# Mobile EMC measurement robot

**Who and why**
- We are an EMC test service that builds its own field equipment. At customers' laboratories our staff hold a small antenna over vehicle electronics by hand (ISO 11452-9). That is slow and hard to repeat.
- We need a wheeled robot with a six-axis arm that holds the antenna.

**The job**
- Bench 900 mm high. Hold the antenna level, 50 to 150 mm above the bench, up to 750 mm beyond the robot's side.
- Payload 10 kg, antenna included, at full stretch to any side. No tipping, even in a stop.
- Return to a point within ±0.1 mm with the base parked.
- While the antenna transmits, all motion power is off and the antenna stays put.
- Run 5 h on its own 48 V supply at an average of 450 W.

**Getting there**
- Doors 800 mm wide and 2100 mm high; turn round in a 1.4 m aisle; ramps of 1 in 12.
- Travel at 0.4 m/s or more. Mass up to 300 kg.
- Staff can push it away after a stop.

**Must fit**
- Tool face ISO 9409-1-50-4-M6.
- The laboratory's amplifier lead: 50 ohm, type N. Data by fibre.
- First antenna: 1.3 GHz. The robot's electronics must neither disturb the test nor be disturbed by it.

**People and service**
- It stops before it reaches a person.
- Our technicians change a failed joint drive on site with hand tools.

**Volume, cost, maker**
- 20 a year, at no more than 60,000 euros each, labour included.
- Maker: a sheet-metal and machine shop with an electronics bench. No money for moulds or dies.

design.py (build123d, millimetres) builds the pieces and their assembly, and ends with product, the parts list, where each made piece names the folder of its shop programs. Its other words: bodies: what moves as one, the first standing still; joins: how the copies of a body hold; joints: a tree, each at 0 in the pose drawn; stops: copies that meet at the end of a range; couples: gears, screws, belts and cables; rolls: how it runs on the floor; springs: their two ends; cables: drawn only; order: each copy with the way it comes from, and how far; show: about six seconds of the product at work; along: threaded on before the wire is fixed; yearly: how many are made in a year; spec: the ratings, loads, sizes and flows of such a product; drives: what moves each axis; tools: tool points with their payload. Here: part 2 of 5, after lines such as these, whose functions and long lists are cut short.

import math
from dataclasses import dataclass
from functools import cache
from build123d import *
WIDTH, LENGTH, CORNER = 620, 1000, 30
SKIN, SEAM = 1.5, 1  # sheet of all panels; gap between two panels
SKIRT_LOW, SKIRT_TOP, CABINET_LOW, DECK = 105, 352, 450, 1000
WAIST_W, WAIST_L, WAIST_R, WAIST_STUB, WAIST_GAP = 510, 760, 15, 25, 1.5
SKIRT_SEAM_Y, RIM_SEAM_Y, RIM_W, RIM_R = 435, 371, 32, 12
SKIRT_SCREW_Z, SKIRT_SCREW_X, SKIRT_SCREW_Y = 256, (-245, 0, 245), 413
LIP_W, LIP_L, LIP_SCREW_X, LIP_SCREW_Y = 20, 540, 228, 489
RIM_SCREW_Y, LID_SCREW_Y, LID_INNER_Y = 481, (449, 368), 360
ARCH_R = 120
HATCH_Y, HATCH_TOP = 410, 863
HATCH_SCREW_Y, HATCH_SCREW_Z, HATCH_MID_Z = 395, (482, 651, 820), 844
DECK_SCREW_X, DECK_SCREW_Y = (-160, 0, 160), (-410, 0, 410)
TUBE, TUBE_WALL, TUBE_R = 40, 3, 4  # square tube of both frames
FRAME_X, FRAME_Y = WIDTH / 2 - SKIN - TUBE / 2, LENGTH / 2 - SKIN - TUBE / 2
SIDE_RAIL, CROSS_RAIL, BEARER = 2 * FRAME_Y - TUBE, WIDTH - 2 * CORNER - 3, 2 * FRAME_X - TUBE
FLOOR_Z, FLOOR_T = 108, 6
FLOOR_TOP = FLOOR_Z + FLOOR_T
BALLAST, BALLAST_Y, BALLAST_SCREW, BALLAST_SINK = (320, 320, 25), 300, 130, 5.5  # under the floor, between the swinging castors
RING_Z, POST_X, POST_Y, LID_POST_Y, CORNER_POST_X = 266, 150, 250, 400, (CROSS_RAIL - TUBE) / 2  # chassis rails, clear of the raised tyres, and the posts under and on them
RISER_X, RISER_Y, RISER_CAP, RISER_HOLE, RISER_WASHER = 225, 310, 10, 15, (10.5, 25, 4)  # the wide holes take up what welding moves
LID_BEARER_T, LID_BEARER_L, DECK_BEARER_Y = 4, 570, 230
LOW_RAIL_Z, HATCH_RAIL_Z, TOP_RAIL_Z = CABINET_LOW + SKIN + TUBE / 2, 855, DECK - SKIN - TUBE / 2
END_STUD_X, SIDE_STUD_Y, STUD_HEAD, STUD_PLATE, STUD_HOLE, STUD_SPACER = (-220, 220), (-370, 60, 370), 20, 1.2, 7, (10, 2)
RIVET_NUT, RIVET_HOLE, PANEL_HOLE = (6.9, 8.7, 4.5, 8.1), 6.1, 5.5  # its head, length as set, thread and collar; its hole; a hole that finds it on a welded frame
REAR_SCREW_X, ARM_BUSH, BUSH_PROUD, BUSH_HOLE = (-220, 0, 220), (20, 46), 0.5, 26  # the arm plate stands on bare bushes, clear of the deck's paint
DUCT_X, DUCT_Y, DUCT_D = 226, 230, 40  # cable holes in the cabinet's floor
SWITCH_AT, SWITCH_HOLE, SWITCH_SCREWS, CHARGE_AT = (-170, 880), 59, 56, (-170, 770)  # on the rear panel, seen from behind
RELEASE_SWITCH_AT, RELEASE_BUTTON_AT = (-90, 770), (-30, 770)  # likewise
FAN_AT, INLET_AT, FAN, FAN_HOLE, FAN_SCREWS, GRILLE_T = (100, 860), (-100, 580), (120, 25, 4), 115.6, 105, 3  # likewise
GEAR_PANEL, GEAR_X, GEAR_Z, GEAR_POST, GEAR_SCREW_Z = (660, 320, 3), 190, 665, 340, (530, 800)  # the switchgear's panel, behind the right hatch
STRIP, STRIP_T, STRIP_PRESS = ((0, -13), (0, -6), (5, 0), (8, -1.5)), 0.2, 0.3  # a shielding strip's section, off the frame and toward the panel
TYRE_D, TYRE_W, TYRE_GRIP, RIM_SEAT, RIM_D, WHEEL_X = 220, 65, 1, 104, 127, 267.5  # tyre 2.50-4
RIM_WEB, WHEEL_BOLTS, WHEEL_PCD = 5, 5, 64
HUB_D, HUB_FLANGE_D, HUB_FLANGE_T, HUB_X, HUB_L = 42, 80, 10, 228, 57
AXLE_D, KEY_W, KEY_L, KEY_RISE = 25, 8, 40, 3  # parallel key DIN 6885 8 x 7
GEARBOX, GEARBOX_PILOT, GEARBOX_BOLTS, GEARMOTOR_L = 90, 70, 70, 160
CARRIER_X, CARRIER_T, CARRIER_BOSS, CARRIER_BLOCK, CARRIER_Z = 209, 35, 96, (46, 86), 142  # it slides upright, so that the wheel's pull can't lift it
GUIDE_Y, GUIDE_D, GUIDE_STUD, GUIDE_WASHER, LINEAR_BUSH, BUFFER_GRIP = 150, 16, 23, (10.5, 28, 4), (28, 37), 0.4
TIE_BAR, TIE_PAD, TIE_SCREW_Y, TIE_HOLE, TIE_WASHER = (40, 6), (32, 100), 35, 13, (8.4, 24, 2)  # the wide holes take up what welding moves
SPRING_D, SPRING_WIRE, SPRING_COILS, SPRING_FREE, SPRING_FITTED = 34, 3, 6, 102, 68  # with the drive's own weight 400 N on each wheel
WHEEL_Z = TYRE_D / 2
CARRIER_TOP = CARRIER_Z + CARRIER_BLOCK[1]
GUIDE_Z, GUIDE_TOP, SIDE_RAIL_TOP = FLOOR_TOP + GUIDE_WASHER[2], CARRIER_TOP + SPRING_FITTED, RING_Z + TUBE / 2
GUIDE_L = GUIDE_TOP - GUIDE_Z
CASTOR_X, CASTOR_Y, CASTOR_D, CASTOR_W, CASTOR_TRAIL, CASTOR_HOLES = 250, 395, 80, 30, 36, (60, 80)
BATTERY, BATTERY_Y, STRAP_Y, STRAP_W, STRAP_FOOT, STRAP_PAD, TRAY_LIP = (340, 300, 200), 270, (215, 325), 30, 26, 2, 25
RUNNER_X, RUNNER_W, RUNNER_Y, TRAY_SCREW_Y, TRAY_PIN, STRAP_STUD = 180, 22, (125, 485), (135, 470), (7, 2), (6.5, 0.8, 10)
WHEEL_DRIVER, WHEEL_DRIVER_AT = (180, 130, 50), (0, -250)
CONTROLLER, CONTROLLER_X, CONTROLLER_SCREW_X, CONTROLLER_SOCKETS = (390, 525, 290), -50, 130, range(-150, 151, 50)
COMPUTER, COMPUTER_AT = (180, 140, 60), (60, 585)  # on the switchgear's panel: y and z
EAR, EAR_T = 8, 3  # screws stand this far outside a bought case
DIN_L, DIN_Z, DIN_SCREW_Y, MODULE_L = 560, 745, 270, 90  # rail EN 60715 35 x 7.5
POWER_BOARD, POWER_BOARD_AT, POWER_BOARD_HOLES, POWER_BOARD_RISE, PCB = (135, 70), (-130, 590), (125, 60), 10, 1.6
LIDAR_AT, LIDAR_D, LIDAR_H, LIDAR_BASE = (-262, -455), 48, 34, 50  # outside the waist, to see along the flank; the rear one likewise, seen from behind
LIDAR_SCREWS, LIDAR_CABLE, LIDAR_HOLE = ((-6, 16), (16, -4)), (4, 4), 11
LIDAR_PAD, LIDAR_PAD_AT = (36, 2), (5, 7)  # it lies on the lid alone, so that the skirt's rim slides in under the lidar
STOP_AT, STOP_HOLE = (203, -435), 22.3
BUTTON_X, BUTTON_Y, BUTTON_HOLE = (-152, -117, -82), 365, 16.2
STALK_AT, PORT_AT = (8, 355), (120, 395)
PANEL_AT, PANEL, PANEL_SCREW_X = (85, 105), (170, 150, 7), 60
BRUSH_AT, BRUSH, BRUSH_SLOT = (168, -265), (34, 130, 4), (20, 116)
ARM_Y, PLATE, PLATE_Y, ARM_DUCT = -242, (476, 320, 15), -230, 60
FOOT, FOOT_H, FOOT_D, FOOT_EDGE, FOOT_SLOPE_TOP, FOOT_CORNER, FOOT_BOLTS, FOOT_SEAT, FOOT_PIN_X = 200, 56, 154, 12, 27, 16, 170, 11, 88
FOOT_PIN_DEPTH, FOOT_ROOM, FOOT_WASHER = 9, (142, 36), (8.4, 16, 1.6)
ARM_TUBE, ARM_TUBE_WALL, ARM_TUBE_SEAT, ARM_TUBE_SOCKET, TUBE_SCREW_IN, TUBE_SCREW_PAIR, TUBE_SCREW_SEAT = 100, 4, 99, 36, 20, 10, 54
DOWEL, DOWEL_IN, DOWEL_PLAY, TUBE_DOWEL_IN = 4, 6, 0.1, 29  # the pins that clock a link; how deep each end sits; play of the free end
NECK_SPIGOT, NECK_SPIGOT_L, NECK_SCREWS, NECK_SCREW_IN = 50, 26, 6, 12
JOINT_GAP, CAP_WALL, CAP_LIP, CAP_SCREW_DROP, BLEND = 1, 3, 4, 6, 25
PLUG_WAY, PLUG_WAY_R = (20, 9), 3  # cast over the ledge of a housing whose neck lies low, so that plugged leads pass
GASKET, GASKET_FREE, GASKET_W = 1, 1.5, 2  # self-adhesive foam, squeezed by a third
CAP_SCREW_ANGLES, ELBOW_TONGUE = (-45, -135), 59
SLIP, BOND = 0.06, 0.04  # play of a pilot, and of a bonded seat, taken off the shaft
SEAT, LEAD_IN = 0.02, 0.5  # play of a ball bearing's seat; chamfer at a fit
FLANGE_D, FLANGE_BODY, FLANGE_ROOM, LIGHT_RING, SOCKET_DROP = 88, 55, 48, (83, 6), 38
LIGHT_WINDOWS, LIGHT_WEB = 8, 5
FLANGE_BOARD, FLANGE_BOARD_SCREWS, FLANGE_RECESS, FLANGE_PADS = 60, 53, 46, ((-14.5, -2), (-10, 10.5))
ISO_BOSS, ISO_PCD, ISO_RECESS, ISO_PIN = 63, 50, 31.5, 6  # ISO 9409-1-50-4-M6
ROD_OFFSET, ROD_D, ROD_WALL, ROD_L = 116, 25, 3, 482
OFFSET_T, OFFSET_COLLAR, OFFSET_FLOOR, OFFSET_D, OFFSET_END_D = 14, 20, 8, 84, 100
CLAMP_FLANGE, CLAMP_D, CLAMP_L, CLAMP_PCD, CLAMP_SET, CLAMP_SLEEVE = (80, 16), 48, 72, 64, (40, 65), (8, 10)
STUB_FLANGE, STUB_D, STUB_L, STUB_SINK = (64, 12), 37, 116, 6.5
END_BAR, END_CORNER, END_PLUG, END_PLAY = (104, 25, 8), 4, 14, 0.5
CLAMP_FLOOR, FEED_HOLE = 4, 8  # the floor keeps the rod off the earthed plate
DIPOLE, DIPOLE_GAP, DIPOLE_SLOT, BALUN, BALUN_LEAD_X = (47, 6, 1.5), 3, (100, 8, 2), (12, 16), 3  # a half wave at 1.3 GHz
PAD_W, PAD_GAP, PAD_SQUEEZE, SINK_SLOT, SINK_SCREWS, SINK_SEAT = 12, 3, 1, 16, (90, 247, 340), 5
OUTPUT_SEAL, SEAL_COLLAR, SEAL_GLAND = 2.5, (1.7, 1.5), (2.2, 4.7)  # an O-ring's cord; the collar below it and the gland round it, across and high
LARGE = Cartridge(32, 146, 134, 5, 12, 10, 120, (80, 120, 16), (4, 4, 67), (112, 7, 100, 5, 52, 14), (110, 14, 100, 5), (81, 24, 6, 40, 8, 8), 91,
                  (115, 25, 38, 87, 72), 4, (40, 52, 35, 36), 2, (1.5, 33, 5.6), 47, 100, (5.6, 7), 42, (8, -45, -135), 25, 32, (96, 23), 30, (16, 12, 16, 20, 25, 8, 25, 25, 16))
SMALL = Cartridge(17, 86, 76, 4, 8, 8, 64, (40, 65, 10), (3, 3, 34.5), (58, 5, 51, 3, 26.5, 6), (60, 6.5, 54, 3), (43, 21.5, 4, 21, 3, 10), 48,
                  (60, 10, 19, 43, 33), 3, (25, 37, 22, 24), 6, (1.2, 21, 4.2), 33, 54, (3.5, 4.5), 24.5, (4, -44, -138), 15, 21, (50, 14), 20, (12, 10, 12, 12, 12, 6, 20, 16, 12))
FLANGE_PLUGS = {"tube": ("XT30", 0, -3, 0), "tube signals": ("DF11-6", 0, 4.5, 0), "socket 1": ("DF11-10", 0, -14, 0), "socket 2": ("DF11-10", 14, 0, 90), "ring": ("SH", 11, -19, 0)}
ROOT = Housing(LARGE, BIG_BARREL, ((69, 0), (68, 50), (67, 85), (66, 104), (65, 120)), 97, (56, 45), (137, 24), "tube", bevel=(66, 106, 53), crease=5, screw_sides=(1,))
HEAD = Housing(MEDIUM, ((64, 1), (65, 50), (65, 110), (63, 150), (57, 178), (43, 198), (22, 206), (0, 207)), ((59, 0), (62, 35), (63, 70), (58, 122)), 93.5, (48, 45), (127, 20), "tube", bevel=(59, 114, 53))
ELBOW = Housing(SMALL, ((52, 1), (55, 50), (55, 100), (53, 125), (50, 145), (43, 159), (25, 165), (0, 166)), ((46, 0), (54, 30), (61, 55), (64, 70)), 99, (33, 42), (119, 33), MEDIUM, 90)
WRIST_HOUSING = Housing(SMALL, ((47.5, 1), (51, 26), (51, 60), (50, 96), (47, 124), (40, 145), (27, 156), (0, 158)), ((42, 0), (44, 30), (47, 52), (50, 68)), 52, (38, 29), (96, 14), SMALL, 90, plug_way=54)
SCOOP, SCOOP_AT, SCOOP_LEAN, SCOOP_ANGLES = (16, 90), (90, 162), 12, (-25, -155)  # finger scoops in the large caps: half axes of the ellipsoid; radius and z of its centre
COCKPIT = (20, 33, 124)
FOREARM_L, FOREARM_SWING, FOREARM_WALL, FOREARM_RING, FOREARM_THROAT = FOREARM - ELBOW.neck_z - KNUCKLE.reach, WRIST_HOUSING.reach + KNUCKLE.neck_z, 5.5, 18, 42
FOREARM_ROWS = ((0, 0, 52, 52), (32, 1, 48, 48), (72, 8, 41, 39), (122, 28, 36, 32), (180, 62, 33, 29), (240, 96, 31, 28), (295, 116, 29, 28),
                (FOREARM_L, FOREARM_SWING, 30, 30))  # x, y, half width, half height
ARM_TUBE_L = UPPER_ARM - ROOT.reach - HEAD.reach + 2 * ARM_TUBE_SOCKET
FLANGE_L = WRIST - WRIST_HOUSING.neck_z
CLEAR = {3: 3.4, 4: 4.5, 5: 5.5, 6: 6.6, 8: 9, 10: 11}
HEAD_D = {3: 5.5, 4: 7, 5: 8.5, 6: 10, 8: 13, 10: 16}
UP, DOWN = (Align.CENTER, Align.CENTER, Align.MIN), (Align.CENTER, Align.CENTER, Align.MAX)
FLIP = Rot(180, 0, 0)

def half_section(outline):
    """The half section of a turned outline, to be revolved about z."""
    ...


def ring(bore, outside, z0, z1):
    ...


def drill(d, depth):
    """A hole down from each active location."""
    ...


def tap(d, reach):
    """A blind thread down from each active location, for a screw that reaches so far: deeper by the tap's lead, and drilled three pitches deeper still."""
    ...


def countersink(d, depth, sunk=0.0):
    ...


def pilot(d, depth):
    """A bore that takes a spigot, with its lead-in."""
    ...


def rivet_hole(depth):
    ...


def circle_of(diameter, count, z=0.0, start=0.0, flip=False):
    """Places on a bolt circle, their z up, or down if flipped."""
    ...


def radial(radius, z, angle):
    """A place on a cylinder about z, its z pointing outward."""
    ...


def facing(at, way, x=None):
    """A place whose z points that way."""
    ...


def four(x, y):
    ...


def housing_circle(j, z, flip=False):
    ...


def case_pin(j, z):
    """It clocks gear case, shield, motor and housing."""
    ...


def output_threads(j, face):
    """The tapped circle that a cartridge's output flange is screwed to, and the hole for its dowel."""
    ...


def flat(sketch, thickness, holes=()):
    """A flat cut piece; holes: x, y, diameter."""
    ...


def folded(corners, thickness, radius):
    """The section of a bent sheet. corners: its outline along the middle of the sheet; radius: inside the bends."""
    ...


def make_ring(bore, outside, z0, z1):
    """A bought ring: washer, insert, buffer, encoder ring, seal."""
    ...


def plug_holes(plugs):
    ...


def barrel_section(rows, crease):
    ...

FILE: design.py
@cache
def skin(h):
    """The outer shape of a housing with its cap: barrel and neck, blended."""
    with BuildPart() as shape:
        revolve(barrel_section(h.barrel, h.crease), Axis.Z)
        with BuildSketch(Plane.YZ):
            with BuildLine():
                rows = [(y, h.neck_z - r) for r, y in h.neck]
                Spline(*rows)
                Polyline(rows[-1], (h.reach, h.neck_z), (0, h.neck_z), rows[0])
            make_face()
        revolve(axis=Axis((0, 0, h.neck_z), (0, 1, 0)))
        fillet([e for e in shape.edges().filter_by(GeomType.BSPLINE) if abs(e.position_at(0.37).X) > 1], BLEND)
        if h.bevel:
            r, y, end_r = h.bevel
            wide, back = 2 * (r + (r - end_r) / 2), 1.5 * (y - h.reach)
            revolve(neck_face(h) * half_section([(2 * end_r, 0), (wide, back), (wide, 1), (2 * end_r, 1)]), Axis((0, 0, h.neck_z), (0, 1, 0)), mode=Mode.SUBTRACT)
    return shape.part


def seam_plane(h, lift=0.0):
    slope = math.radians(h.seam[1])
    return Plane((0, 0, h.seam[0]), x_dir=(1, 0, 0), z_dir=(0, -math.sin(slope), math.cos(slope))).offset(lift)


def neck_face(h):
    return facing((0, h.reach, h.neck_z), (0, 1, 0), (1, 0, 0))


def cap_screws(h, out=0.0):
    """The cap's screws, on the housing's bore or so far out from it."""
    return [radial(h.drive.case / 2 + out, round(h.seam[0] + h.barrel[2][0] * math.sin(math.radians(a)) * math.tan(math.radians(h.seam[1])) - CAP_SCREW_DROP), a) for a in CAP_SCREW_ANGLES]


def tube_screws(h):
    return [facing((x, h.reach - TUBE_SCREW_IN, h.neck_z + way * TUBE_SCREW_SEAT), (0, 0, way)) for way in h.screw_sides for x in (-TUBE_SCREW_PAIR / 2, TUBE_SCREW_PAIR / 2)]


def tube_pin(h, radius):
    """It clocks the upper arm's tube, on the cap's side."""
    return Pos(0, h.reach - TUBE_DOWEL_IN, h.neck_z + radius)


def neck_screws(radius):
    """About the forearm's end, in the frame of the knuckle's neck face."""
    return [radial(radius, NECK_SCREW_IN, 360 * k / NECK_SCREWS + 30) for k in range(NECK_SCREWS)]


def neck_room(h, beyond):
    """The hollow of the neck, less the bridge that carries the ledge across its mouth."""
    j = h.drive
    with BuildPart() as room:
        with BuildSketch(Plane(neck_face(h)).offset(-h.reach)):
            Circle(h.room[0])
        with BuildSketch(Plane(neck_face(h)).offset(-20)):
            Circle(h.room[1])
        loft()
        with Locations(neck_face(h) * Pos(0, 0, -20)):
            Cylinder(h.room[1], 20 + beyond, align=UP)
        revolve(ring(0, j.case + 10, j.ledge_z - 3, j.ledge_top + 3), Axis.Z, mode=Mode.SUBTRACT)
        if h.plug_way:
            with BuildSketch(Plane.XZ.offset(-h.plug_way)):
                with Locations((0, j.ledge_top + 2)):
                    RectangleRounded(*PLUG_WAY, PLUG_WAY_R, align=(Align.CENTER, Align.MIN))
            extrude(amount=h.plug_way - j.motor_d / 2 - 3)
    return room.part


def housing_bore_outline(j, top=260):
    gland, step = j.case + 2 * SEAL_GLAND[0], j.bearing_z - 1
    return [(0, 0), (gland + 2 * LEAD_IN, 0), (gland + 2 * LEAD_IN, JOINT_GAP), (gland, JOINT_GAP + LEAD_IN), (gland, SEAL_GLAND[1]), (j.case + 2, SEAL_GLAND[1]), (j.case + 2, step), (j.case, step, LEAD_IN),
            (j.case, j.ledge_z), (j.motor_d + 1.5, j.ledge_z), (j.motor_d + 1.5, j.ledge_top), (j.case, j.ledge_top), (j.case, top), (0, top)]


@cache
def make_housing(h):
    j, face, room = h.drive, neck_face(h), neck_room(h, NECK_SPIGOT_L + 1)
    outer, spigot = skin(h), revolve(half_section([(0, 0), (NECK_SPIGOT - SLIP, 0), (NECK_SPIGOT - SLIP, NECK_SPIGOT_L, LEAD_IN), (0, NECK_SPIGOT_L)]), Axis.Z)
    with BuildPart() as housing:
        add(outer)
        split(bisect_by=seam_plane(h), keep=Keep.BOTTOM)
        if h.face == "forearm":
            add(face * spigot)
            with Locations(*[face * p for p in neck_screws(NECK_SPIGOT / 2)]):
                drill(4, 10)
        add(room, mode=Mode.SUBTRACT)
        revolve(half_section(housing_bore_outline(j)), Axis.Z, mode=Mode.SUBTRACT)
        with Locations(*housing_circle(j, j.ledge_top)):
            drill(CLEAR[j.screw], j.ledge_top - j.ledge_z)
        with Locations(case_pin(j, j.ledge_top)):
            drill(DOWEL + DOWEL_PLAY, j.ledge_top - j.ledge_z)
        with Locations(*cap_screws(h, 2)):
            drill(CLEAR[3], 3)
            Cylinder(3, 20, align=UP, mode=Mode.SUBTRACT)
        if h.face == "tube":
            with Locations(face):
                pilot(ARM_TUBE_SEAT, ARM_TUBE_SOCKET)
            with Locations(tube_pin(h, ARM_TUBE / 2 + 20)):
                drill(DOWEL, 22)
            with Locations(*tube_screws(h)):
                drill(CLEAR[4], 6)
                Cylinder(4, 20, align=UP, mode=Mode.SUBTRACT)
        elif h.face != "forearm":
            with Locations(face):
                pilot(h.face.spigot, 14)
            output_threads(h.face, face * Rot(0, 0, h.clock))
    return housing.part


@cache
def scoop():
    with BuildPart() as body:
        with BuildSketch(Plane.XZ):
            Ellipse(*SCOOP)
            split(bisect_by=Plane.YZ)
        revolve(axis=Axis.Z)
    return body.part


@cache
def make_cap(h):
    """A dome with a lip that enters the housing's bore, and two tabs for its screws."""
    lip = h.drive.case / 2 - 0.4
    inside = [(min(r - CAP_WALL * (r > 0), lip - 2.5), z - CAP_WALL * (1 - r / h.barrel[2][0])) for r, z in h.barrel if r < lip + 1]
    outer, hollow = skin(h), scoop()
    with BuildPart() as plug:
        Cylinder(lip, h.barrel[-1][1], align=UP)
        split(bisect_by=seam_plane(h, GASKET + 0.5), keep=Keep.BOTTOM)
        split(bisect_by=seam_plane(h, -CAP_LIP), keep=Keep.TOP)
        Cylinder(lip + 1, h.drive.ledge_top + h.drive.screw + 0.6, align=UP, mode=Mode.SUBTRACT)  # clear of the ledge's screws
    with BuildPart() as tabs:
        with Locations(*[p * Pos(-5, 0, 0) for p in cap_screws(h)]):
            Box(20, 12, 7.5, align=DOWN)
        Cylinder(lip, h.barrel[-1][1], align=UP, mode=Mode.INTERSECT)
    with BuildPart() as cap:
        add(outer)
        if h is WRIST_HOUSING:
            with Locations(Pos(0, *COCKPIT[1:]) * Rot(0, 0, 90)):
                Sphere(COCKPIT[0])
        for angle in SCOOP_ANGLES if h.drive is LARGE else ():
            add(Rot(0, 0, angle) * Pos(SCOOP_AT[0], 0, SCOOP_AT[1]) * Rot(0, -SCOOP_LEAN, 0) * hollow, mode=Mode.SUBTRACT)
        split(bisect_by=seam_plane(h, GASKET), keep=Keep.TOP)
        if h is ELBOW:  # its tongue on the neck ends blunt
            split(bisect_by=Plane.XZ.offset(-ELBOW_TONGUE), keep=Keep.TOP)
        add(plug.part)
        with BuildSketch(Plane.XZ):
            with BuildLine():
                start = (lip - 2.5, inside[0][1] - 14)
                Spline(start, *inside, tangents=((0, 1), (-1, 0)))
                Polyline(inside[-1], (0, 0), (start[0], 0), start)
            make_face()
        revolve(axis=Axis.Z, mode=Mode.SUBTRACT)
        add(tabs.part)
        with Locations(*cap_screws(h)):
            drill(4, 4.6)
            drill(3.3, 9)
    return cap.part


def make_cap_gasket(h):
    stretch, bore = 1 / math.cos(math.radians(h.seam[1])), h.drive.case / 2 + 0.3
    with BuildSketch() as gasket:
        Ellipse(bore + GASKET_W, bore * stretch + GASKET_W)
        Ellipse(bore, bore * stretch, mode=Mode.SUBTRACT)
    return flat(gasket.sketch, GASKET_FREE)


def forearm_loft(rows):
    return Solid.make_loft([Plane((x, y, 0), x_dir=(0, 1, 0), z_dir=(1, 0, 0)) * Wire([Edge.make_ellipse(a, b)]) for x, y, a, b in rows])


FOREARM_START, FOREARM_END = facing((0, 0, 0), (-1, 0, 0), (0, 0, 1)), facing((FOREARM_L, FOREARM_SWING, 0), (-1, 0, 0), (0, 0, -1))


def forearm_room(beyond):
    with BuildPart() as room:
        add(forearm_loft([(FOREARM_RING, 0, 41, 41), *[(x, y, a - FOREARM_WALL - 0.5, b - FOREARM_WALL) for x, y, a, b in FOREARM_ROWS[2:-1]], (FOREARM_L - 20, FOREARM_SWING, 22, 22)]))
        with Locations(FOREARM_START * Pos(0, 0, beyond)):
            Cylinder(SMALL.spigot / 2 - 2.5, beyond + FOREARM_RING + 2, align=DOWN)
        with Locations(FOREARM_END * Pos(0, 0, -beyond)):
            Cylinder(FOREARM_THROAT / 2, beyond + 22, align=UP)
    return room.part


@cache
def make_forearm():
    room = forearm_room(1)
    with BuildPart() as arm:
        add(forearm_loft(FOREARM_ROWS))
        add(room, mode=Mode.SUBTRACT)
        with Locations(FOREARM_START):
            pilot(SMALL.spigot, FOREARM_RING + 1)
        output_threads(SMALL, FOREARM_START)
        with Locations(FOREARM_END * FLIP):
            pilot(NECK_SPIGOT, NECK_SPIGOT_L + 1)
        with Locations(*[FOREARM_END * p for p in neck_screws(30.5)]):
            countersink(4, 7, 1.8)
    return arm.part


def make_arm_tube():
    with BuildPart() as tube:
        revolve(half_section(arm_tube_outline()), Axis.Z)
        for h, z in ((ROOT, ARM_TUBE_SOCKET - TUBE_SCREW_IN), (HEAD, ARM_TUBE_L - ARM_TUBE_SOCKET + TUBE_SCREW_IN)):
            with Locations(*[facing((x, way * ARM_TUBE / 2, z), (0, way, 0)) for way in h.screw_sides for x in (-TUBE_SCREW_PAIR / 2, TUBE_SCREW_PAIR / 2)]):
                drill(4, 2 * ARM_TUBE_WALL)
        with Locations(*[facing((0, ARM_TUBE / 2, z), (0, 1, 0)) for z in (ARM_TUBE_SOCKET - TUBE_DOWEL_IN, ARM_TUBE_L - ARM_TUBE_SOCKET + TUBE_DOWEL_IN)]):
            drill(DOWEL + DOWEL_PLAY, 2 * ARM_TUBE_WALL)
    return tube.part


def arm_tube_outline():
    bore, seat, far = ARM_TUBE - 2 * ARM_TUBE_WALL, ARM_TUBE_SEAT - SLIP, ARM_TUBE_L - ARM_TUBE_SOCKET
    return [(bore, 0), (seat, 0, 1), (seat, ARM_TUBE_SOCKET), (ARM_TUBE, ARM_TUBE_SOCKET), (ARM_TUBE, far), (seat, far), (seat, ARM_TUBE_L, 1), (bore, ARM_TUBE_L)]


def foot_blank(below=0.0, above=0.0):
    """The foot's cast shape: a square flange that slopes up to the collar, with draft."""
    with BuildPart() as blank:
        with BuildSketch(Plane.XY.offset(-below)) as plan:
            Rectangle(FOOT, FOOT)
            chamfer(plan.vertices(), FOOT_CORNER / 2)
        extrude(amount=FOOT_H + below + above, taper=2)
        revolve(half_section([(FOOT_D - 40, -below), (1.45 * FOOT, -below), (1.45 * FOOT, FOOT_EDGE - 1), (FOOT_D + 2, FOOT_SLOPE_TOP), (FOOT_D, FOOT_H + above), (FOOT_D - 38, FOOT_H + above)]), Axis.Z, mode=Mode.INTERSECT)
    return blank.part


def foot_slot():
    """The second dowel only keeps the foot from turning."""
    return Pos(-FOOT_PIN_X, 0) * SlotOverall(9, 6)


def make_foot():
    blank, slot = foot_blank(), foot_slot()
    with BuildPart() as foot:
        add(blank)
        with Locations((0, 0, FOOT_H)):
            pilot(LARGE.spigot, FOOT_H)
        output_threads(LARGE, Pos(0, 0, FOOT_H))
        with Locations(*[(x, y, FOOT_SEAT) for x, y in four(FOOT_BOLTS / 2, FOOT_BOLTS / 2)]):
            drill(CLEAR[8], FOOT_SEAT)
            Cylinder(FOOT_WASHER[1] / 2 + 0.5, FOOT_H, align=UP, mode=Mode.SUBTRACT)
        with Locations(FLIP):
            drill(*FOOT_ROOM)
        with Locations(Pos(FOOT_PIN_X, 0) * FLIP):
            drill(6, FOOT_PIN_DEPTH)
        extrude(slot, FOOT_PIN_DEPTH, dir=(0, 0, 1), mode=Mode.SUBTRACT)
    return foot.part


# ================================================================ tool
def tool_flange_outline():
    """Its z = 0 is the tool face."""
    step, top, ledge = FLANGE_L - FLANGE_BODY, FLANGE_L, FLANGE_L - FLANGE_ROOM
    return [(ISO_RECESS, 0, LEAD_IN), (ISO_BOSS - SLIP, 0, LEAD_IN), (ISO_BOSS - SLIP, step), (FLANGE_D, step, 1), (FLANGE_D, top - LIGHT_RING[1]), (LIGHT_RING[0] - BOND, top - LIGHT_RING[1]),
            (LIGHT_RING[0] - BOND, top), (SMALL.spigot, top, LEAD_IN), (SMALL.spigot, ledge), (FLANGE_RECESS, ledge), (FLANGE_RECESS, ledge - PAD_GAP), (0, ledge - PAD_GAP), (0, 6), (ISO_RECESS, 6)]


def tool_sockets():
    return [radial(FLANGE_D / 2 - 1.5, FLANGE_L - SOCKET_DROP, a) for a in (-90, 0)]


def light_lead():
    """Where the light ring's lead passes the wall."""
    return radial(LIGHT_RING[0] / 2, FLANGE_L - LIGHT_RING[1] + 1.5, -67.5)


def flange_board_screws(z):
    return circle_of(FLANGE_BOARD_SCREWS, 3, z, 90)


def make_flange_board():
    with BuildPart() as board:
        Cylinder(FLANGE_BOARD / 2, PCB, align=UP)
        with Locations(*flange_board_screws(PCB)):
            drill(3.2, PCB)
        plug_holes(FLANGE_PLUGS)
    return board.part


def make_light_ring():
    """Its windows lie a little back, between webs."""
    low, top = FLANGE_L - LIGHT_RING[1], FLANGE_L - 0.5
    with BuildPart() as light:
        revolve(ring(LIGHT_RING[0], FLANGE_D, low, top), Axis.Z)
        with BuildSketch(Plane.XY.offset(low + 1)):
            Circle(FLANGE_D / 2 + 1)
            Circle(FLANGE_D / 2 - 0.8, mode=Mode.SUBTRACT)
            with PolarLocations(FLANGE_D / 2, LIGHT_WINDOWS):
                Rectangle(6, LIGHT_WEB, mode=Mode.SUBTRACT)
        extrude(amount=top - low - 2, mode=Mode.SUBTRACT)
    return light.part


def make_tool_flange():
    with BuildPart() as flange:
        revolve(half_section(tool_flange_outline()), Axis.Z)
        output_threads(SMALL, Pos(0, 0, FLANGE_L))
        with Locations(*flange_board_screws(FLANGE_L - FLANGE_ROOM)):
            tap(3, 4.5)
        with Locations(*circle_of(ISO_PCD, 4, 0, 45, True)):
            tap(6, 11.5)
        with Locations(*circle_of(ISO_PCD, 1, 0, 0, True)):
            drill(ISO_PIN, 8)
        with Locations(light_lead()):
            drill(2, 11)
        with Locations(*tool_sockets()):
            drill(12, 13)
            Cylinder(9, 3, align=UP, mode=Mode.SUBTRACT)
    return flange.part


def make_tool_socket():
    with BuildPart() as socket:
        revolve(half_section([(0, -12), (12, -12), (12, 0), (16, 0), (16, 3), (13, 3), (13, 8, LEAD_IN), (8, 8), (8, 4), (0, 4)]), Axis.Z)
    return socket.part


def offset_plate_plan():
    with BuildSketch() as plan:
        Circle(OFFSET_D / 2)
        with Locations((-ROD_OFFSET, 0)):
            Circle(OFFSET_END_D / 2)
        with Locations((-ROD_OFFSET / 2, 0)):
            Rectangle(ROD_OFFSET, 60)
        fillet(plan.vertices().filter_by(lambda v: abs(abs(v.Y) - 30) < 0.01), 20)
    return plan.sketch


def make_offset_plate():
    plan = offset_plate_plan()
    with BuildPart() as plate:
        extrude(plan, OFFSET_T, dir=(0, 0, 1))
        Cylinder(OFFSET_D / 2, OFFSET_COLLAR, align=UP)
        with Locations((0, 0, OFFSET_COLLAR)):
            drill(ISO_BOSS + 0.4, OFFSET_COLLAR - OFFSET_FLOOR)
            drill(ISO_RECESS, OFFSET_COLLAR)
        with Locations(*circle_of(ISO_PCD, 4, OFFSET_FLOOR, 45)):
            drill(CLEAR[6], OFFSET_FLOOR)
        with Locations(*circle_of(ISO_PCD, 1, OFFSET_FLOOR)):
            drill(ISO_PIN, OFFSET_FLOOR)
        with Locations((-ROD_OFFSET, 0, OFFSET_T)):
            drill(12, OFFSET_T)
            with PolarLocations(CLAMP_PCD / 2, 4, 45):
                drill(5, OFFSET_T)
    return plate.part


def stub_outline():
    pilot, rise = ISO_RECESS - SLIP, OFFSET_FLOOR + 4
    return [(0, -STUB_L), (STUB_D, -STUB_L, 3), (STUB_D, -STUB_FLANGE[1]), (STUB_FLANGE[0], -STUB_FLANGE[1], 1), (STUB_FLANGE[0], 0, LEAD_IN), (pilot, 0), (pilot, rise, LEAD_IN), (0, rise)]


def make_stub():
    with BuildPart() as stub:
        revolve(half_section(stub_outline()), Axis.Z)
        with Locations(*circle_of(ISO_PCD, 4, -STUB_FLANGE[1], 45, True)):
            drill(CLEAR[6], STUB_FLANGE[1])
            drill(11, STUB_SINK)
    return stub.part


def rod_clamp_outline():
    return [(ROD_D + 0.1, -CLAMP_L, LEAD_IN), (CLAMP_D, -CLAMP_L, 2), (CLAMP_D, -CLAMP_FLANGE[1]), (CLAMP_FLANGE[0], -CLAMP_FLANGE[1], 2), (CLAMP_FLANGE[0], 0),
            (0, 0), (0, -CLAMP_FLOOR), (ROD_D + 0.1, -CLAMP_FLOOR)]


def make_rod_clamp():
    with BuildPart() as clamp:
        revolve(half_section(rod_clamp_outline()), Axis.Z)
        drill(FEED_HOLE, CLAMP_FLOOR)
        with Locations(*circle_of(CLAMP_PCD, 4, -CLAMP_FLANGE[1], 45, True)):
            drill(CLAMP_SLEEVE[0], CLAMP_FLANGE[1])
            drill(10, CLAMP_FLANGE[1] - CLAMP_SLEEVE[1])
        with Locations(*[radial(CLAMP_D / 2, -z, 0) for z in CLAMP_SET]):
            drill(5, CLAMP_D / 2 - 10)
    return clamp.part


def make_antenna_rod():
    return make_ring(ROD_D - 2 * ROD_WALL, ROD_D, -ROD_L, -CLAMP_FLOOR)


def make_antenna_bar():
    """It insulates the dipole's two arms, which lie in its underside, and holds their balun."""
    with BuildPart() as bar:
        with BuildSketch():
            RectangleRounded(*END_BAR[:2], END_CORNER)
        extrude(amount=-END_BAR[2])
        revolve(half_section([(0, 0), (ROD_D - END_PLAY - 2 * ROD_WALL, 0), (ROD_D - END_PLAY - 2 * ROD_WALL, END_PLUG, 1), (0, END_PLUG)]), Axis.Z)
        with Locations((0, 0, END_PLUG)):
            drill(BALUN[0] + END_PLAY, BALUN[1])
            with GridLocations(2 * BALUN_LEAD_X, 0, 2, 1):
                drill(2, END_PLUG + END_BAR[2])
        with Locations((0, 0, -END_BAR[2])):
            Box(*DIPOLE_SLOT, align=UP, mode=Mode.SUBTRACT)
    return bar.part


def make_dipole_arm():
    return flat(Pos((DIPOLE_GAP + DIPOLE[0]) / 2, 0) * RectangleRounded(*DIPOLE[:2], 1), DIPOLE[2])


def make_balun():
    with BuildPart() as balun:
        Cylinder(BALUN[0] / 2, BALUN[1], align=DOWN)
    return balun.part


def make_feed_socket():
    with BuildPart() as socket:
        revolve(half_section([(0, -12), (12, -12), (12, 0), (17, 0), (17, 4), (11, 4), (11, 9), (15.8, 9), (15.8, 20, 1), (8, 20), (8, 12), (0, 12)]), Axis.Z)
    return socket.part


# ================================================================ frames
def on_wall(x, wall, across=0.0):
    """A place on a frame tube that lies along x. wall: "+y", "-y", "+z" or "-z"; across: how far from that wall's middle."""
    way = Vector(0, wall[1] == "y", wall[1] == "z") * int(wall[0] + "1")
    return facing(Vector(x, across * abs(way.Z), across * abs(way.Y)) + way * TUBE / 2, way)


def square_tube(length, holes=(), nuts=()):
    """A length of frame tube along x. holes: x, wall and diameter; nuts: the places of its rivet nuts."""
    with BuildPart() as tube:
        with BuildSketch(Plane.YZ):
            RectangleRounded(TUBE, TUBE, TUBE_R)
            RectangleRounded(TUBE - 2 * TUBE_WALL, TUBE - 2 * TUBE_WALL, TUBE_R - TUBE_WALL, mode=Mode.SUBTRACT)
        extrude(amount=length / 2, both=True)
        for x, wall, d in holes:
            with Locations(on_wall(x, wall)):
                drill(d, TUBE_WALL)
        for place in nuts:
            with Locations(place):
                rivet_hole(TUBE_WALL)
    return tube.part


def case_screws(size, at=(0, 0)):
    return [(at[0] + x, at[1] + y) for x, y in four(size[0] / 2 + EAR, size[1] / 2 - 20)]


VENT = (0, "+y", 3.4)  # lets the air out of a tube that welding closes
CABINET_POST, CORNER_POST = TOP_RAIL_Z - LOW_RAIL_Z - TUBE, SIDE_RAIL_TOP - FLOOR_TOP
CHASSIS_POST, LID_POST, RISER = RING_Z - TUBE / 2 - FLOOR_TOP, SKIRT_TOP - SKIN - LID_BEARER_T - RING_Z - TUBE / 2, CABINET_LOW - RISER_CAP - FLOOR_TOP
RIVET_NUTS = {"Chassis side rail": [on_wall(y, "-y", SKIRT_SCREW_Z - RING_Z) for y in (-SKIRT_SCREW_Y, SKIRT_SCREW_Y)],
              "Chassis cross rail": [on_wall(x, "-y", SKIRT_SCREW_Z - RING_Z) for x in SKIRT_SCREW_X],
              "Corner post": [on_wall(SKIRT_SCREW_Z - FLOOR_TOP - CORNER_POST / 2, "+z")],
              "Low side rail": [on_wall(y, "-y", HATCH_SCREW_Z[0] - LOW_RAIL_Z) for y in (-HATCH_SCREW_Y, HATCH_SCREW_Y)],
              "Top side rail": [on_wall(y, "+z") for y in DECK_SCREW_Y],
              "Top cross rail": [on_wall(x, "+z") for x in DECK_SCREW_X],
              "Low rear rail": [on_wall(x, "-y") for x in REAR_SCREW_X],
              "Top rear rail": [on_wall(x, "-y") for x in REAR_SCREW_X] + [on_wall(x, "+z") for x in DECK_SCREW_X],
              "Cabinet post": [on_wall(z - (TOP_RAIL_Z + LOW_RAIL_Z) / 2, "-y") for z in HATCH_SCREW_Z[1:]],
              "Hatch rail": [on_wall(0, "-y", HATCH_MID_Z - HATCH_RAIL_Z)],
              "Sill": [on_wall(CONTROLLER_X + x, "+z") for x in (-CONTROLLER_SCREW_X, CONTROLLER_SCREW_X)],
              "Panel post": [on_wall(z - LOW_RAIL_Z - (TUBE + GEAR_POST) / 2, "-y") for z in GEAR_SCREW_Z],
              "Switch panel": [Pos(y, z, GEAR_PANEL[2]) for y, z in case_screws(COMPUTER, COMPUTER_AT) + [(-DIN_SCREW_Y, DIN_Z), (DIN_SCREW_Y, DIN_Z)]]}


def stud_holes(xs):
    return [(x, wall, d) for x in xs for wall, d in (("+y", STUD_HOLE), ("-y", STUD_HEAD + 3))]


def make_chassis_side_rail():
    return square_tube(SIDE_RAIL, nuts=RIVET_NUTS["Chassis side rail"])


def make_chassis_cross_rail():
    return square_tube(CROSS_RAIL, nuts=RIVET_NUTS["Chassis cross rail"])


def make_chassis_post():
    return square_tube(CHASSIS_POST, [VENT])


def make_corner_post():
    return square_tube(CORNER_POST, nuts=RIVET_NUTS["Corner post"])


def make_lid_post():
    return square_tube(LID_POST, [VENT])


def make_riser():
    return square_tube(RISER, [VENT])


def make_riser_cap():
    return flat(RectangleRounded(TUBE + 8, TUBE + 8, TUBE_R), RISER_CAP, [(0, 0, 10)])


def make_low_side_rail():
    return square_tube(SIDE_RAIL, nuts=RIVET_NUTS["Low side rail"])


def make_top_side_rail():
    return square_tube(SIDE_RAIL, stud_holes(SIDE_STUD_Y), RIVET_NUTS["Top side rail"])


def make_low_cross_rail():
    return square_tube(CROSS_RAIL, stud_holes(END_STUD_X))


def make_top_cross_rail():
    return square_tube(CROSS_RAIL, stud_holes(END_STUD_X), RIVET_NUTS["Top cross rail"])


def make_low_rear_rail():
    return square_tube(CROSS_RAIL, nuts=RIVET_NUTS["Low rear rail"])


def make_top_rear_rail():
    return square_tube(CROSS_RAIL, nuts=RIVET_NUTS["Top rear rail"])


def make_cabinet_post():
    return square_tube(CABINET_POST, nuts=RIVET_NUTS["Cabinet post"])


def make_hatch_rail():
    return square_tube(2 * HATCH_SCREW_Y - TUBE, nuts=RIVET_NUTS["Hatch rail"])


def make_sill():
    return square_tube(BEARER, [(x, wall, d) for x in (-RISER_X, RISER_X) for wall, d in (("+z", RISER_WASHER[1] + 1), ("-z", RISER_HOLE))], RIVET_NUTS["Sill"])


def make_panel_post():
    return square_tube(GEAR_POST, nuts=RIVET_NUTS["Panel post"])


def make_arm_bearer():
    return square_tube(BEARER, [(x, wall, ARM_BUSH[0]) for x in (-FOOT_BOLTS / 2, FOOT_BOLTS / 2) for wall in ("+z", "-z")])


def make_arm_bush():
    """Welded through the bearer, so that the arm's bolts don't crush the tube."""
    with BuildPart() as bush:
        Cylinder(ARM_BUSH[0] / 2, ARM_BUSH[1], align=DOWN)
        tap(8, 18)
    return bush.part


def make_deck_bearer():
    return square_tube(BEARER, [VENT])


def make_stud_spacer():
    """Lets a panel's nut clamp solid metal, and not dish the panel."""
    d, wall = STUD_SPACER
    return make_ring(d - 2 * wall, d, STUD_PLATE, TUBE - TUBE_WALL)


def castor_bolts():
    return [(cx + x, cy + y) for cx, cy in four(CASTOR_X, CASTOR_Y) for x, y in four(CASTOR_HOLES[0] / 2, CASTOR_HOLES[1] / 2)]


def tray_screws(y):
    return [(s * RUNNER_X, y) for s in (-1, 1)]


def strap_studs():
    return [(s * (BATTERY[0] / 2 + STRAP_FOOT - 9), y) for s in (-1, 1) for y in STRAP_Y]

def make_chassis_floor():
    with BuildSketch() as plan:
        RectangleRounded(WIDTH - 2 * SKIN, LENGTH - 2 * SKIN, CORNER - SKIN + 1)
        with Locations((WIDTH / 2, 0), (-WIDTH / 2, 0)):  # bays for the wheels, their carriers and gearmotors
            Rectangle(WIDTH - 2 * (CARRIER_X - CARRIER_T / 2 - 4), 2 * ARCH_R + 6, mode=Mode.SUBTRACT)
            Rectangle(WIDTH - 2 * (CARRIER_X - CARRIER_T / 2 - GEARMOTOR_L - 6), GEARBOX + 24, mode=Mode.SUBTRACT)
        fillet(plan.vertices().filter_by(lambda v: abs(v.Y) < ARCH_R + 10), 6)
    tapped = [(5, [at for y in TRAY_SCREW_Y for at in tray_screws(y)] + ballast_screws()), (4, four(LIP_SCREW_X, LIP_SCREW_Y) + case_screws(WHEEL_DRIVER, WHEEL_DRIVER_AT))]
    return flat(plan.sketch, FLOOR_T, [(x, y, d) for d, places in [*tapped, (CLEAR[10], four(CARRIER_X, GUIDE_Y)), (CLEAR[8], castor_bolts())] for x, y in places])


def ballast_screws():
    return [(x, BALLAST_Y + y) for x, y in four(BALLAST_SCREW, BALLAST_SCREW)]


def make_ballast_plate():
    """It hangs from z = 0; its screws end in the floor, below the battery's tray."""
    with BuildPart() as plate:
        with BuildSketch():
            RectangleRounded(*BALLAST[:2], 6)
        extrude(amount=-BALLAST[2])
        with Locations(*[Pos(x, y, -BALLAST[2]) * FLIP for x, y in four(BALLAST_SCREW, BALLAST_SCREW)]):
            drill(CLEAR[5], BALLAST[2])
            drill(HEAD_D[5] + 0.5, BALLAST_SINK)
    return plate.part


def lidar_holes(at):
    return [(at[0] + x, at[1] + y, CLEAR[3]) for x, y in LIDAR_SCREWS] + [(at[0] + LIDAR_CABLE[0], at[1] + LIDAR_CABLE[1], LIDAR_HOLE)]


def make_lidar_pad():
    side, thick = LIDAR_PAD
    return flat(Pos(LIDAR_PAD_AT) * RectangleRounded(side, side, RIM_R - 2 * SEAM), thick, lidar_holes((0, 0)))


def make_lid_bearer():
    depth = LENGTH / 2 - 5 - LID_INNER_Y
    plan = Pos(0, -LID_INNER_Y - depth / 2) * RectangleRounded(LID_BEARER_L, depth, 10)
    return flat(plan, LID_BEARER_T, [(0, -y, 4) for y in (RIM_SCREW_Y, *LID_SCREW_Y)] + lidar_holes(LIDAR_AT))


def make_cabinet_floor():
    plan = RectangleRounded(WIDTH - 2 * SKIN, LENGTH - 2 * SKIN, CORNER - SKIN + 1)
    return flat(plan, SKIN, [(x, y, RISER_HOLE) for x, y in four(RISER_X, RISER_Y)] + [(DUCT_X, y, DUCT_D) for y in (-DUCT_Y, DUCT_Y)])


# ================================================================ panels, drawn for the front and for the right side
def end_corners(seam_y):
    x, y = (WIDTH - SKIN) / 2, (LENGTH - SKIN) / 2
    return [(-x, -seam_y), (-x, -y), (x, -y), (x, -seam_y)]


def end_skirt(screws):
    with BuildPart() as skirt:
        extrude(Pos(0, 0, SKIRT_LOW) * folded(end_corners(SKIRT_SEAM_Y + SEAM / 2), SKIN, CORNER - SKIN), SKIRT_TOP - SKIN - SKIRT_LOW, dir=(0, 0, 1))
        with Locations(*[facing((x, -LENGTH / 2, SKIRT_SCREW_Z), (0, -1, 0)) for x in screws]):
            drill(PANEL_HOLE, SKIN)
    return skirt.part


def make_front_skirt():
    return end_skirt(SKIRT_SCREW_X)


def make_rear_skirt():
    return end_skirt((-CORNER_POST_X, CORNER_POST_X))


def make_end_rim():
    with BuildSketch() as plan:
        RectangleRounded(WIDTH, LENGTH, CORNER)
        RectangleRounded(WIDTH - 2 * RIM_W, LENGTH - 2 * RIM_W, RIM_R, mode=Mode.SUBTRACT)
        split(bisect_by=Plane.XZ.offset(RIM_SEAM_Y + SEAM))
    return flat(plan.sketch, SKIN, [(0, -RIM_SCREW_Y, PANEL_HOLE)])


def make_skirt_lip():
    return flat(Pos(0, SKIN + LIP_W / 2 - LENGTH / 2) * Rectangle(LIP_L, LIP_W), SKIN, [(x, -LIP_SCREW_Y, PANEL_HOLE) for x in (-LIP_SCREW_X, LIP_SCREW_X)])


def lid_plan():
    with BuildSketch() as plan:
        RectangleRounded(WIDTH - 2 * (RIM_W + SEAM), LENGTH - 2 * (RIM_W + SEAM), RIM_R - SEAM)
        split(bisect_by=Plane.XZ.offset(RIM_SEAM_Y + SEAM))
        with Locations((0, -RIM_SEAM_Y)):  # a tongue reaches under the waist
            Rectangle(WAIST_W - 20, 2 * (RIM_SEAM_Y - LID_INNER_Y))
    return plan.sketch


def make_end_lid():
    return flat(lid_plan(), SKIN, [(0, -y, CLEAR[4]) for y in LID_SCREW_Y] + lidar_holes(LIDAR_AT))


def side_skirt_corners():
    return [((WIDTH - SKIN) / 2, SKIRT_LOW), ((WIDTH - SKIN) / 2, SKIRT_TOP - SKIN / 2), (WAIST_W / 2 - 5, SKIRT_TOP - SKIN / 2)]


def make_side_skirt():
    with BuildPart() as skirt:
        extrude(Plane.XZ * folded(side_skirt_corners(), SKIN, SKIN), RIM_SEAM_Y, both=True)
        with BuildSketch(Plane.YZ.offset(WIDTH / 2)):
            with Locations((0, SKIRT_LOW)):
                Rectangle(2 * SKIRT_SEAM_Y - SEAM, SKIRT_TOP - SKIN - SKIRT_LOW, align=(Align.CENTER, Align.MIN))
            with Locations((0, SKIRT_TOP)):  # reliefs beside the flange
                Rectangle(2 * (RIM_SEAM_Y + SKIN), 6 * SKIN, mode=Mode.SUBTRACT)
        extrude(amount=-SKIN)
        with Locations(facing((WIDTH / 2, 0, SKIRT_LOW), (1, 0, 0))):
            drill(2 * ARCH_R, SKIN)
        with Locations(*[facing((WIDTH / 2, y, SKIRT_SCREW_Z), (1, 0, 0)) for y in (-SKIRT_SCREW_Y, SKIRT_SCREW_Y)]):
            drill(PANEL_HOLE, SKIN)
    return skirt.part


def waist_corners():
    x, y = (WAIST_W - SKIN) / 2, (WAIST_L - SKIN) / 2
    return [(-x, WAIST_R + WAIST_STUB - y), (-x, -y), (x, -y), (x, y - WAIST_R - WAIST_STUB)]


def make_waist_half():
    with BuildPart() as waist:
        extrude(Pos(0, 0, SKIRT_TOP + WAIST_GAP) * folded(waist_corners(), SKIN, WAIST_R - SKIN), CABINET_LOW - SKIRT_TOP - WAIST_GAP, dir=(0, 0, 1))
    return waist.part


def make_cabinet_end():
    with BuildPart() as panel:
        extrude(Pos(0, 0, CABINET_LOW) * folded(end_corners(HATCH_Y + SEAM / 2), SKIN, CORNER - SKIN), DECK - SKIN - CABINET_LOW, dir=(0, 0, 1))
    return panel.part


def on_end(at, out=0.0):
    """A place on the outside of an end panel, its z pointing outward."""
    return facing((at[0], -LENGTH / 2 - out, at[1]), (0, -1, 0), (1, 0, 0))


def square_of(place, pitch):
    return [place * Pos(x, y) for x, y in four(pitch / 2, pitch / 2)]


def rear_screws():
    return [on_end((x, z)) for x in REAR_SCREW_X for z in (LOW_RAIL_Z, TOP_RAIL_Z)]


def make_cabinet_rear():
    blank = make_cabinet_end()
    with BuildPart() as panel:
        add(blank)
        for at, d in ((SWITCH_AT, SWITCH_HOLE), (CHARGE_AT, STOP_HOLE), (RELEASE_SWITCH_AT, STOP_HOLE), (RELEASE_BUTTON_AT, BUTTON_HOLE), (FAN_AT, FAN_HOLE), (INLET_AT, FAN_HOLE)):
            with Locations(on_end(at)):
                drill(d, SKIN)
        with Locations(*square_of(on_end(SWITCH_AT), SWITCH_SCREWS), *square_of(on_end(FAN_AT), FAN_SCREWS), *square_of(on_end(INLET_AT), FAN_SCREWS)):
            drill(CLEAR[4], SKIN)
        with Locations(*rear_screws()):
            drill(PANEL_HOLE, SKIN)
    return panel.part


def make_upper_side():
    """Its x is the robot's y, its y the height."""
    low = HATCH_TOP + 2 * SEAM
    return flat(Pos(0, (low + DECK - SKIN) / 2) * Rectangle(2 * HATCH_Y - SEAM, DECK - SKIN - low), SKIN)


def hatch_screws():
    return [(s * HATCH_SCREW_Y, z) for s in (-1, 1) for z in HATCH_SCREW_Z] + [(0, HATCH_MID_Z)]


def make_hatch():
    plan = Pos(0, (CABINET_LOW + HATCH_TOP) / 2) * RectangleRounded(2 * HATCH_Y - SEAM, HATCH_TOP - CABINET_LOW, 2)
    return flat(plan, SKIN, [(y, z, PANEL_HOLE) for y, z in hatch_screws()])


def deck_screws():
    return [(x, s * FRAME_Y) for s in (-1, 1) for x in DECK_SCREW_X] + [(s * FRAME_X, y) for s in (-1, 1) for y in DECK_SCREW_Y]


def plate_bolts():
    return [(x, ARM_Y + y) for x, y in four(FOOT_BOLTS / 2, FOOT_BOLTS / 2)]


def make_deck():
    """It is closed under the arm plate's brush, where a slot would be half a wave long and open the shield."""
    holes = [(x, y, PANEL_HOLE) for x, y in deck_screws()] + [(PANEL_AT[0] + s * PANEL_SCREW_X, PANEL_AT[1], CLEAR[4]) for s in (-1, 1)] + [(x, y, BUSH_HOLE) for x, y in plate_bolts()]
    holes += [(0, ARM_Y, ARM_DUCT), (*STOP_AT, STOP_HOLE), (*STALK_AT, STOP_HOLE), (*PORT_AT, BUTTON_HOLE), (*PANEL_AT, BUTTON_HOLE), *[(x, BUTTON_Y, BUTTON_HOLE) for x in BUTTON_X]]
    return flat(RectangleRounded(WIDTH, LENGTH, CORNER), SKIN, holes)


def make_arm_plate():
    thick = PLATE[2]
    with BuildPart() as plate:
        with BuildSketch():
            with Locations((0, PLATE_Y)):
                RectangleRounded(*PLATE[:2], 6)
            with Locations(BRUSH_AT):
                RectangleRounded(*BRUSH_SLOT, 8, mode=Mode.SUBTRACT)
        extrude(amount=thick)
        with Locations(*[(x, y, thick) for x, y in plate_bolts()]):
            drill(CLEAR[8], thick)
        with Locations((0, ARM_Y, thick)):
            drill(ARM_DUCT, thick)
            with PolarLocations(FOOT_PIN_X, 2):
                drill(6, thick)
    return plate.part


def power_board_posts():
    return [(POWER_BOARD_AT[0] + x, POWER_BOARD_AT[1] + y) for x, y in four(POWER_BOARD_HOLES[0] / 2, POWER_BOARD_HOLES[1] / 2)]


def gear_panel_screws():
    return [(s * RISER_Y, z) for s in (-1, 1) for z in GEAR_SCREW_Z]


def make_switch_panel():
    """Its x is the robot's y, its y the height."""
    length, height, thick = GEAR_PANEL
    blank = flat(Pos(0, GEAR_Z) * RectangleRounded(length, height, 6), thick, [(y, z, PANEL_HOLE) for y, z in gear_panel_screws()] + [(y, z, 3) for y, z in power_board_posts()])
    with BuildPart() as panel:
        add(blank)
        with Locations(*RIVET_NUTS["Switch panel"]):
            rivet_hole(thick)
    return panel.part


def make_finger_strip(length):
    """As sold, its fingers drawn as one"""
    back = [(y, z + STRIP_PRESS) for y, z in STRIP]
    with BuildPart() as strip:
        with BuildSketch(Plane.YZ):
            Polygon(*[(y + STRIP_T * (k < 2), z - STRIP_T * (k > 0)) for k, (y, z) in enumerate(back)], *back[::-1], align=None)
        extrude(amount=length / 2, both=True)
    return strip.part


def tray_corners():
    y = BATTERY[1] / 2 + SKIN / 2 + 0.2
    return [(-y, TRAY_LIP), (-y, SKIN / 2), (y, SKIN / 2), (y, TRAY_LIP)]


TRAY_EARS, TRAY_EARS_Y = (BATTERY[0] + 2 * (SKIN + STRAP_FOOT), STRAP_Y[1] - STRAP_Y[0] + STRAP_W), sum(STRAP_Y) / 2 - BATTERY_Y


def tray_wings():
    """Ears for the straps, and two runners: forked in front, screwed down at the rear."""
    with BuildSketch() as plan:
        with Locations((0, TRAY_EARS_Y)):
            RectangleRounded(*TRAY_EARS, 3)
        with Locations(*tray_screws(sum(RUNNER_Y) / 2 - BATTERY_Y)):
            RectangleRounded(RUNNER_W, RUNNER_Y[1] - RUNNER_Y[0], 3)
        with Locations(*tray_screws(RUNNER_Y[0] - BATTERY_Y)):
            SlotCenterToCenter(2 * (TRAY_SCREW_Y[0] - RUNNER_Y[0] + 1), TRAY_PIN[0] + 1, rotation=90, mode=Mode.SUBTRACT)
    return plan.sketch


def make_battery_tray():
    """It slides out at the rear with the battery strapped on."""
    wings = tray_wings()
    with BuildPart() as tray:
        extrude(Plane.YZ * folded(tray_corners(), SKIN, SKIN), BATTERY[0] / 2 - 4, both=True)
        extrude(wings, SKIN, dir=(0, 0, 1))
        with Locations(*[(x, y, SKIN) for x, y in tray_screws(TRAY_SCREW_Y[1] - BATTERY_Y)]):
            drill(CLEAR[6], SKIN)
    return tray.part


def make_tray_pin():
    d, length = TRAY_PIN
    with BuildPart() as pin:
        revolve(half_section([(0, -7), (5, -7, 0.5), (5, 0), (d, 0), (d, length), (11, length), (11, length + 2.7, 0.5), (0, length + 2.7)]), Axis.Z)
        with Locations((0, 0, length + 2.7)):
            Box(11, 1.2, 1.3, align=DOWN, mode=Mode.SUBTRACT)
    return pin.part


def strap_corners():
    x, top = BATTERY[0] / 2 + SKIN, BATTERY[2] + STRAP_PAD + SKIN / 2
    return [(-x - STRAP_FOOT, SKIN / 2), (-x, SKIN / 2), (-x, top), (x, top), (x, SKIN / 2), (x + STRAP_FOOT, SKIN / 2)]


def make_battery_strap():
    with BuildPart() as strap:
        extrude(Plane.XZ * folded(strap_corners(), SKIN, SKIN), STRAP_W / 2, both=True)
        with Locations(*[(x, 0, SKIN) for x in {x for x, _ in strap_studs()}]):
            drill(STUD_HOLE, SKIN)
    return strap.part


def make_strap_pad():
    return flat(Rectangle(BATTERY[0] - 20, STRAP_W), STRAP_PAD)


# ================================================================ running gear
def carrier_plan():
    """Its x is the robot's y, its y the height over the axle."""
    half, low, top = CARRIER_BOSS / 2, CARRIER_Z - WHEEL_Z, CARRIER_TOP - WHEEL_Z
    inner, outer = GUIDE_Y - CARRIER_BLOCK[0] / 2, GUIDE_Y + CARRIER_BLOCK[0] / 2
    side = [(half, -half), (inner - 15, low), (outer, low), (outer, top), (inner, top), (half + 12, half)]
    with BuildSketch() as plan:
        Polygon(*side, *[(-x, y) for x, y in side[::-1]], align=None)
        fillet(plan.vertices(), 5)
    return plan.sketch


def make_wheel_carrier():
    """The gearbox enters from +z; each end takes two linear bushes."""
    plan = carrier_plan()
    with BuildPart() as carrier:
        extrude(plan, CARRIER_T / 2, both=True)
        with Locations((0, 0, CARRIER_T / 2)):
            pilot(GEARBOX_PILOT, CARRIER_T)
            with GridLocations(GEARBOX_BOLTS, GEARBOX_BOLTS, 2, 2):
                drill(CLEAR[6], CARRIER_T)
        with Locations(*[facing((y, z - WHEEL_Z, 0), (0, way, 0)) for y in (-GUIDE_Y, GUIDE_Y) for z, way in ((CARRIER_Z, -1), (CARRIER_TOP, 1))]):
            pilot(*LINEAR_BUSH)
            drill(GUIDE_D + 4, CARRIER_BLOCK[1] / 2)
    return carrier.part


def make_linear_bush():
    outside, length = LINEAR_BUSH
    with BuildPart() as bush:
        revolve(half_section([(GUIDE_D, -length), (outside - SEAT, -length, LEAD_IN), (outside - SEAT, 0, LEAD_IN), (GUIDE_D, 0)]), Axis.Z)
    return bush.part


def make_guide_shaft():
    d = GUIDE_D - 0.03
    with BuildPart() as shaft:
        revolve(half_section([(0, -GUIDE_STUD), (10, -GUIDE_STUD, 1), (10, 0), (d, 0, LEAD_IN), (d, GUIDE_L, LEAD_IN), (0, GUIDE_L)]), Axis.Z)
        with Locations((0, 0, GUIDE_L)):
            drill(8, 18)
    return shaft.part


def make_tie_bar():
    """It takes the springs, and its tongue ties the tops of both guide shafts to the chassis's side rail."""
    (width, thick), reach = TIE_BAR, FRAME_X - CARRIER_X
    with BuildSketch() as plan:
        Rectangle(width, 2 * GUIDE_Y + width)
        Rectangle(reach + TIE_PAD[0] / 2, TIE_PAD[1], align=(Align.MIN, Align.CENTER))
        fillet(plan.vertices(), 6)
    return flat(plan.sketch, thick, [(x, s * y, d) for x, y, d in ((0, GUIDE_Y, CLEAR[8]), (reach, TIE_SCREW_Y, TIE_HOLE)) for s in (-1, 1)])


def make_tie_pad():
    return flat(RectangleRounded(*TIE_PAD, 4), GUIDE_TOP - SIDE_RAIL_TOP, [(0, y, 8) for y in (-TIE_SCREW_Y, TIE_SCREW_Y)])


def make_wheel_spring():
    return make_ring(SPRING_D - 2 * SPRING_WIRE, SPRING_D, 0, SPRING_FITTED)


def make_gearmotor():
    """Servo motor, brake, encoder and planetary gearbox; z = 0 is its flange, the shaft points to +z."""
    with BuildPart() as motor:
        with BuildSketch():
            RectangleRounded(GEARBOX, GEARBOX, 8)
        extrude(amount=-16)
        Cylinder(GEARBOX / 2 - 3, 55, align=DOWN)
        with BuildSketch(Plane.XY.offset(-55)) as body:
            Rectangle(80, 80)
            chamfer(body.vertices(), 10)
        extrude(amount=80 - GEARMOTOR_L)
        Cylinder(36, GEARMOTOR_L, align=DOWN)
        with Locations((0, 40, -115)):  # its plug
            Box(26, 24, 30)
        Cylinder((GEARBOX_PILOT - BOND) / 2, CARRIER_T - 2, align=UP)
        with Locations((0, 0, CARRIER_T)):
            drill(36, 22)
        with GridLocations(GEARBOX_BOLTS, GEARBOX_BOLTS, 2, 2):
            drill(6, 14)
    return motor.part


SHAFT_SHOULDER = HUB_X - CARRIER_X + CARRIER_T / 2


def make_gearmotor_shaft():
    start, end = CARRIER_T - 21.9, SHAFT_SHOULDER + HUB_L - 1
    with BuildPart() as shaft:
        revolve(half_section([(0, start), (35.9, start), (35.9, SHAFT_SHOULDER), (AXLE_D - 0.02, SHAFT_SHOULDER), (AXLE_D - 0.02, end, 1), (0, end)]), Axis.Z)
        with Locations((AXLE_D / 2, 0, SHAFT_SHOULDER + 8)):  # its key
            Box(2 * KEY_RISE, KEY_W - 0.04, KEY_L, align=UP)
        with Locations((0, 0, end)):
            drill(8, 19)
    return shaft.part


HUB_FACE = WHEEL_X - RIM_WEB - HUB_X


def wheel_hub_outline():
    low = HUB_FACE - HUB_FLANGE_T
    return [(AXLE_D, 0, LEAD_IN), (HUB_D, 0, 1), (HUB_D, low), (HUB_FLANGE_D, low, 1), (HUB_FLANGE_D, HUB_FACE, LEAD_IN), (HUB_D - SLIP, HUB_FACE), (HUB_D - SLIP, HUB_L, 1), (AXLE_D, HUB_L, LEAD_IN)]


def make_wheel_hub():
    with BuildPart() as hub:
        revolve(half_section(wheel_hub_outline()), Axis.Z)
        with Locations((AXLE_D / 2, 0, 0)):
            Box(2 * KEY_RISE + 0.6, KEY_W, HUB_L, align=UP, mode=Mode.SUBTRACT)
        with Locations(*circle_of(WHEEL_PCD, WHEEL_BOLTS, HUB_FACE)):
            drill(8, HUB_FLANGE_T)
    return hub.part


RIM_LIP_Z, RIM_H = 25, 30


def rim_half_outline():
    return [(HUB_D, 0, LEAD_IN), (RIM_SEAT, 0, LEAD_IN), (RIM_SEAT, RIM_LIP_Z), (RIM_D, RIM_LIP_Z, 1), (RIM_D, RIM_H, 1.5), (RIM_SEAT + 4, RIM_H), (RIM_SEAT - 7, RIM_H - 6),
            (RIM_SEAT - 12, RIM_WEB + 4), (RIM_SEAT - 20, RIM_WEB), (HUB_D, RIM_WEB, LEAD_IN)]


def make_rim_half():
    with BuildPart() as rim:
        revolve(half_section(rim_half_outline()), Axis.Z)
        with Locations(*circle_of(WHEEL_PCD, WHEEL_BOLTS, RIM_WEB)):
            drill(CLEAR[8], RIM_WEB)
    return rim.part


def make_tyre():
    """As sold: the rim stretches it and squeezes its beads."""
    r, half, seat, bead = TYRE_D / 2, TYRE_W / 2, RIM_SEAT / 2 - TYRE_GRIP, RIM_LIP_Z + TYRE_GRIP
    with BuildPart() as tyre:
        with BuildSketch(Plane.XZ):
            with BuildLine():
                Polyline((RIM_D / 2 + 1, bead), (seat, bead), (seat, 0), (r, 0), (r, half - 16))
                ThreePointArc((r, half - 16), (r - 5, half - 6), (r - 16, half - 1))
                ThreePointArc((r - 16, half - 1), (r - 30, half), (RIM_D / 2 + 1, RIM_LIP_Z + 4))
                Line((RIM_D / 2 + 1, RIM_LIP_Z + 4), (RIM_D / 2 + 1, bead))
            make_face()
            mirror(about=Plane.XZ)
        revolve(axis=Axis.Z)
        for z in (-10, 7):  # tread: two grooves round, and notches in the shoulders
            revolve(ring(TYRE_D - 6, TYRE_D + 2, z, z + 3), Axis.Z, mode=Mode.SUBTRACT)
        with Locations(*[p for z in (-half + 8, half - 8) for p in circle_of(TYRE_D - 2, 30, z, 3)]):
            Box(12, 4, 20, mode=Mode.SUBTRACT)
    return tyre.part
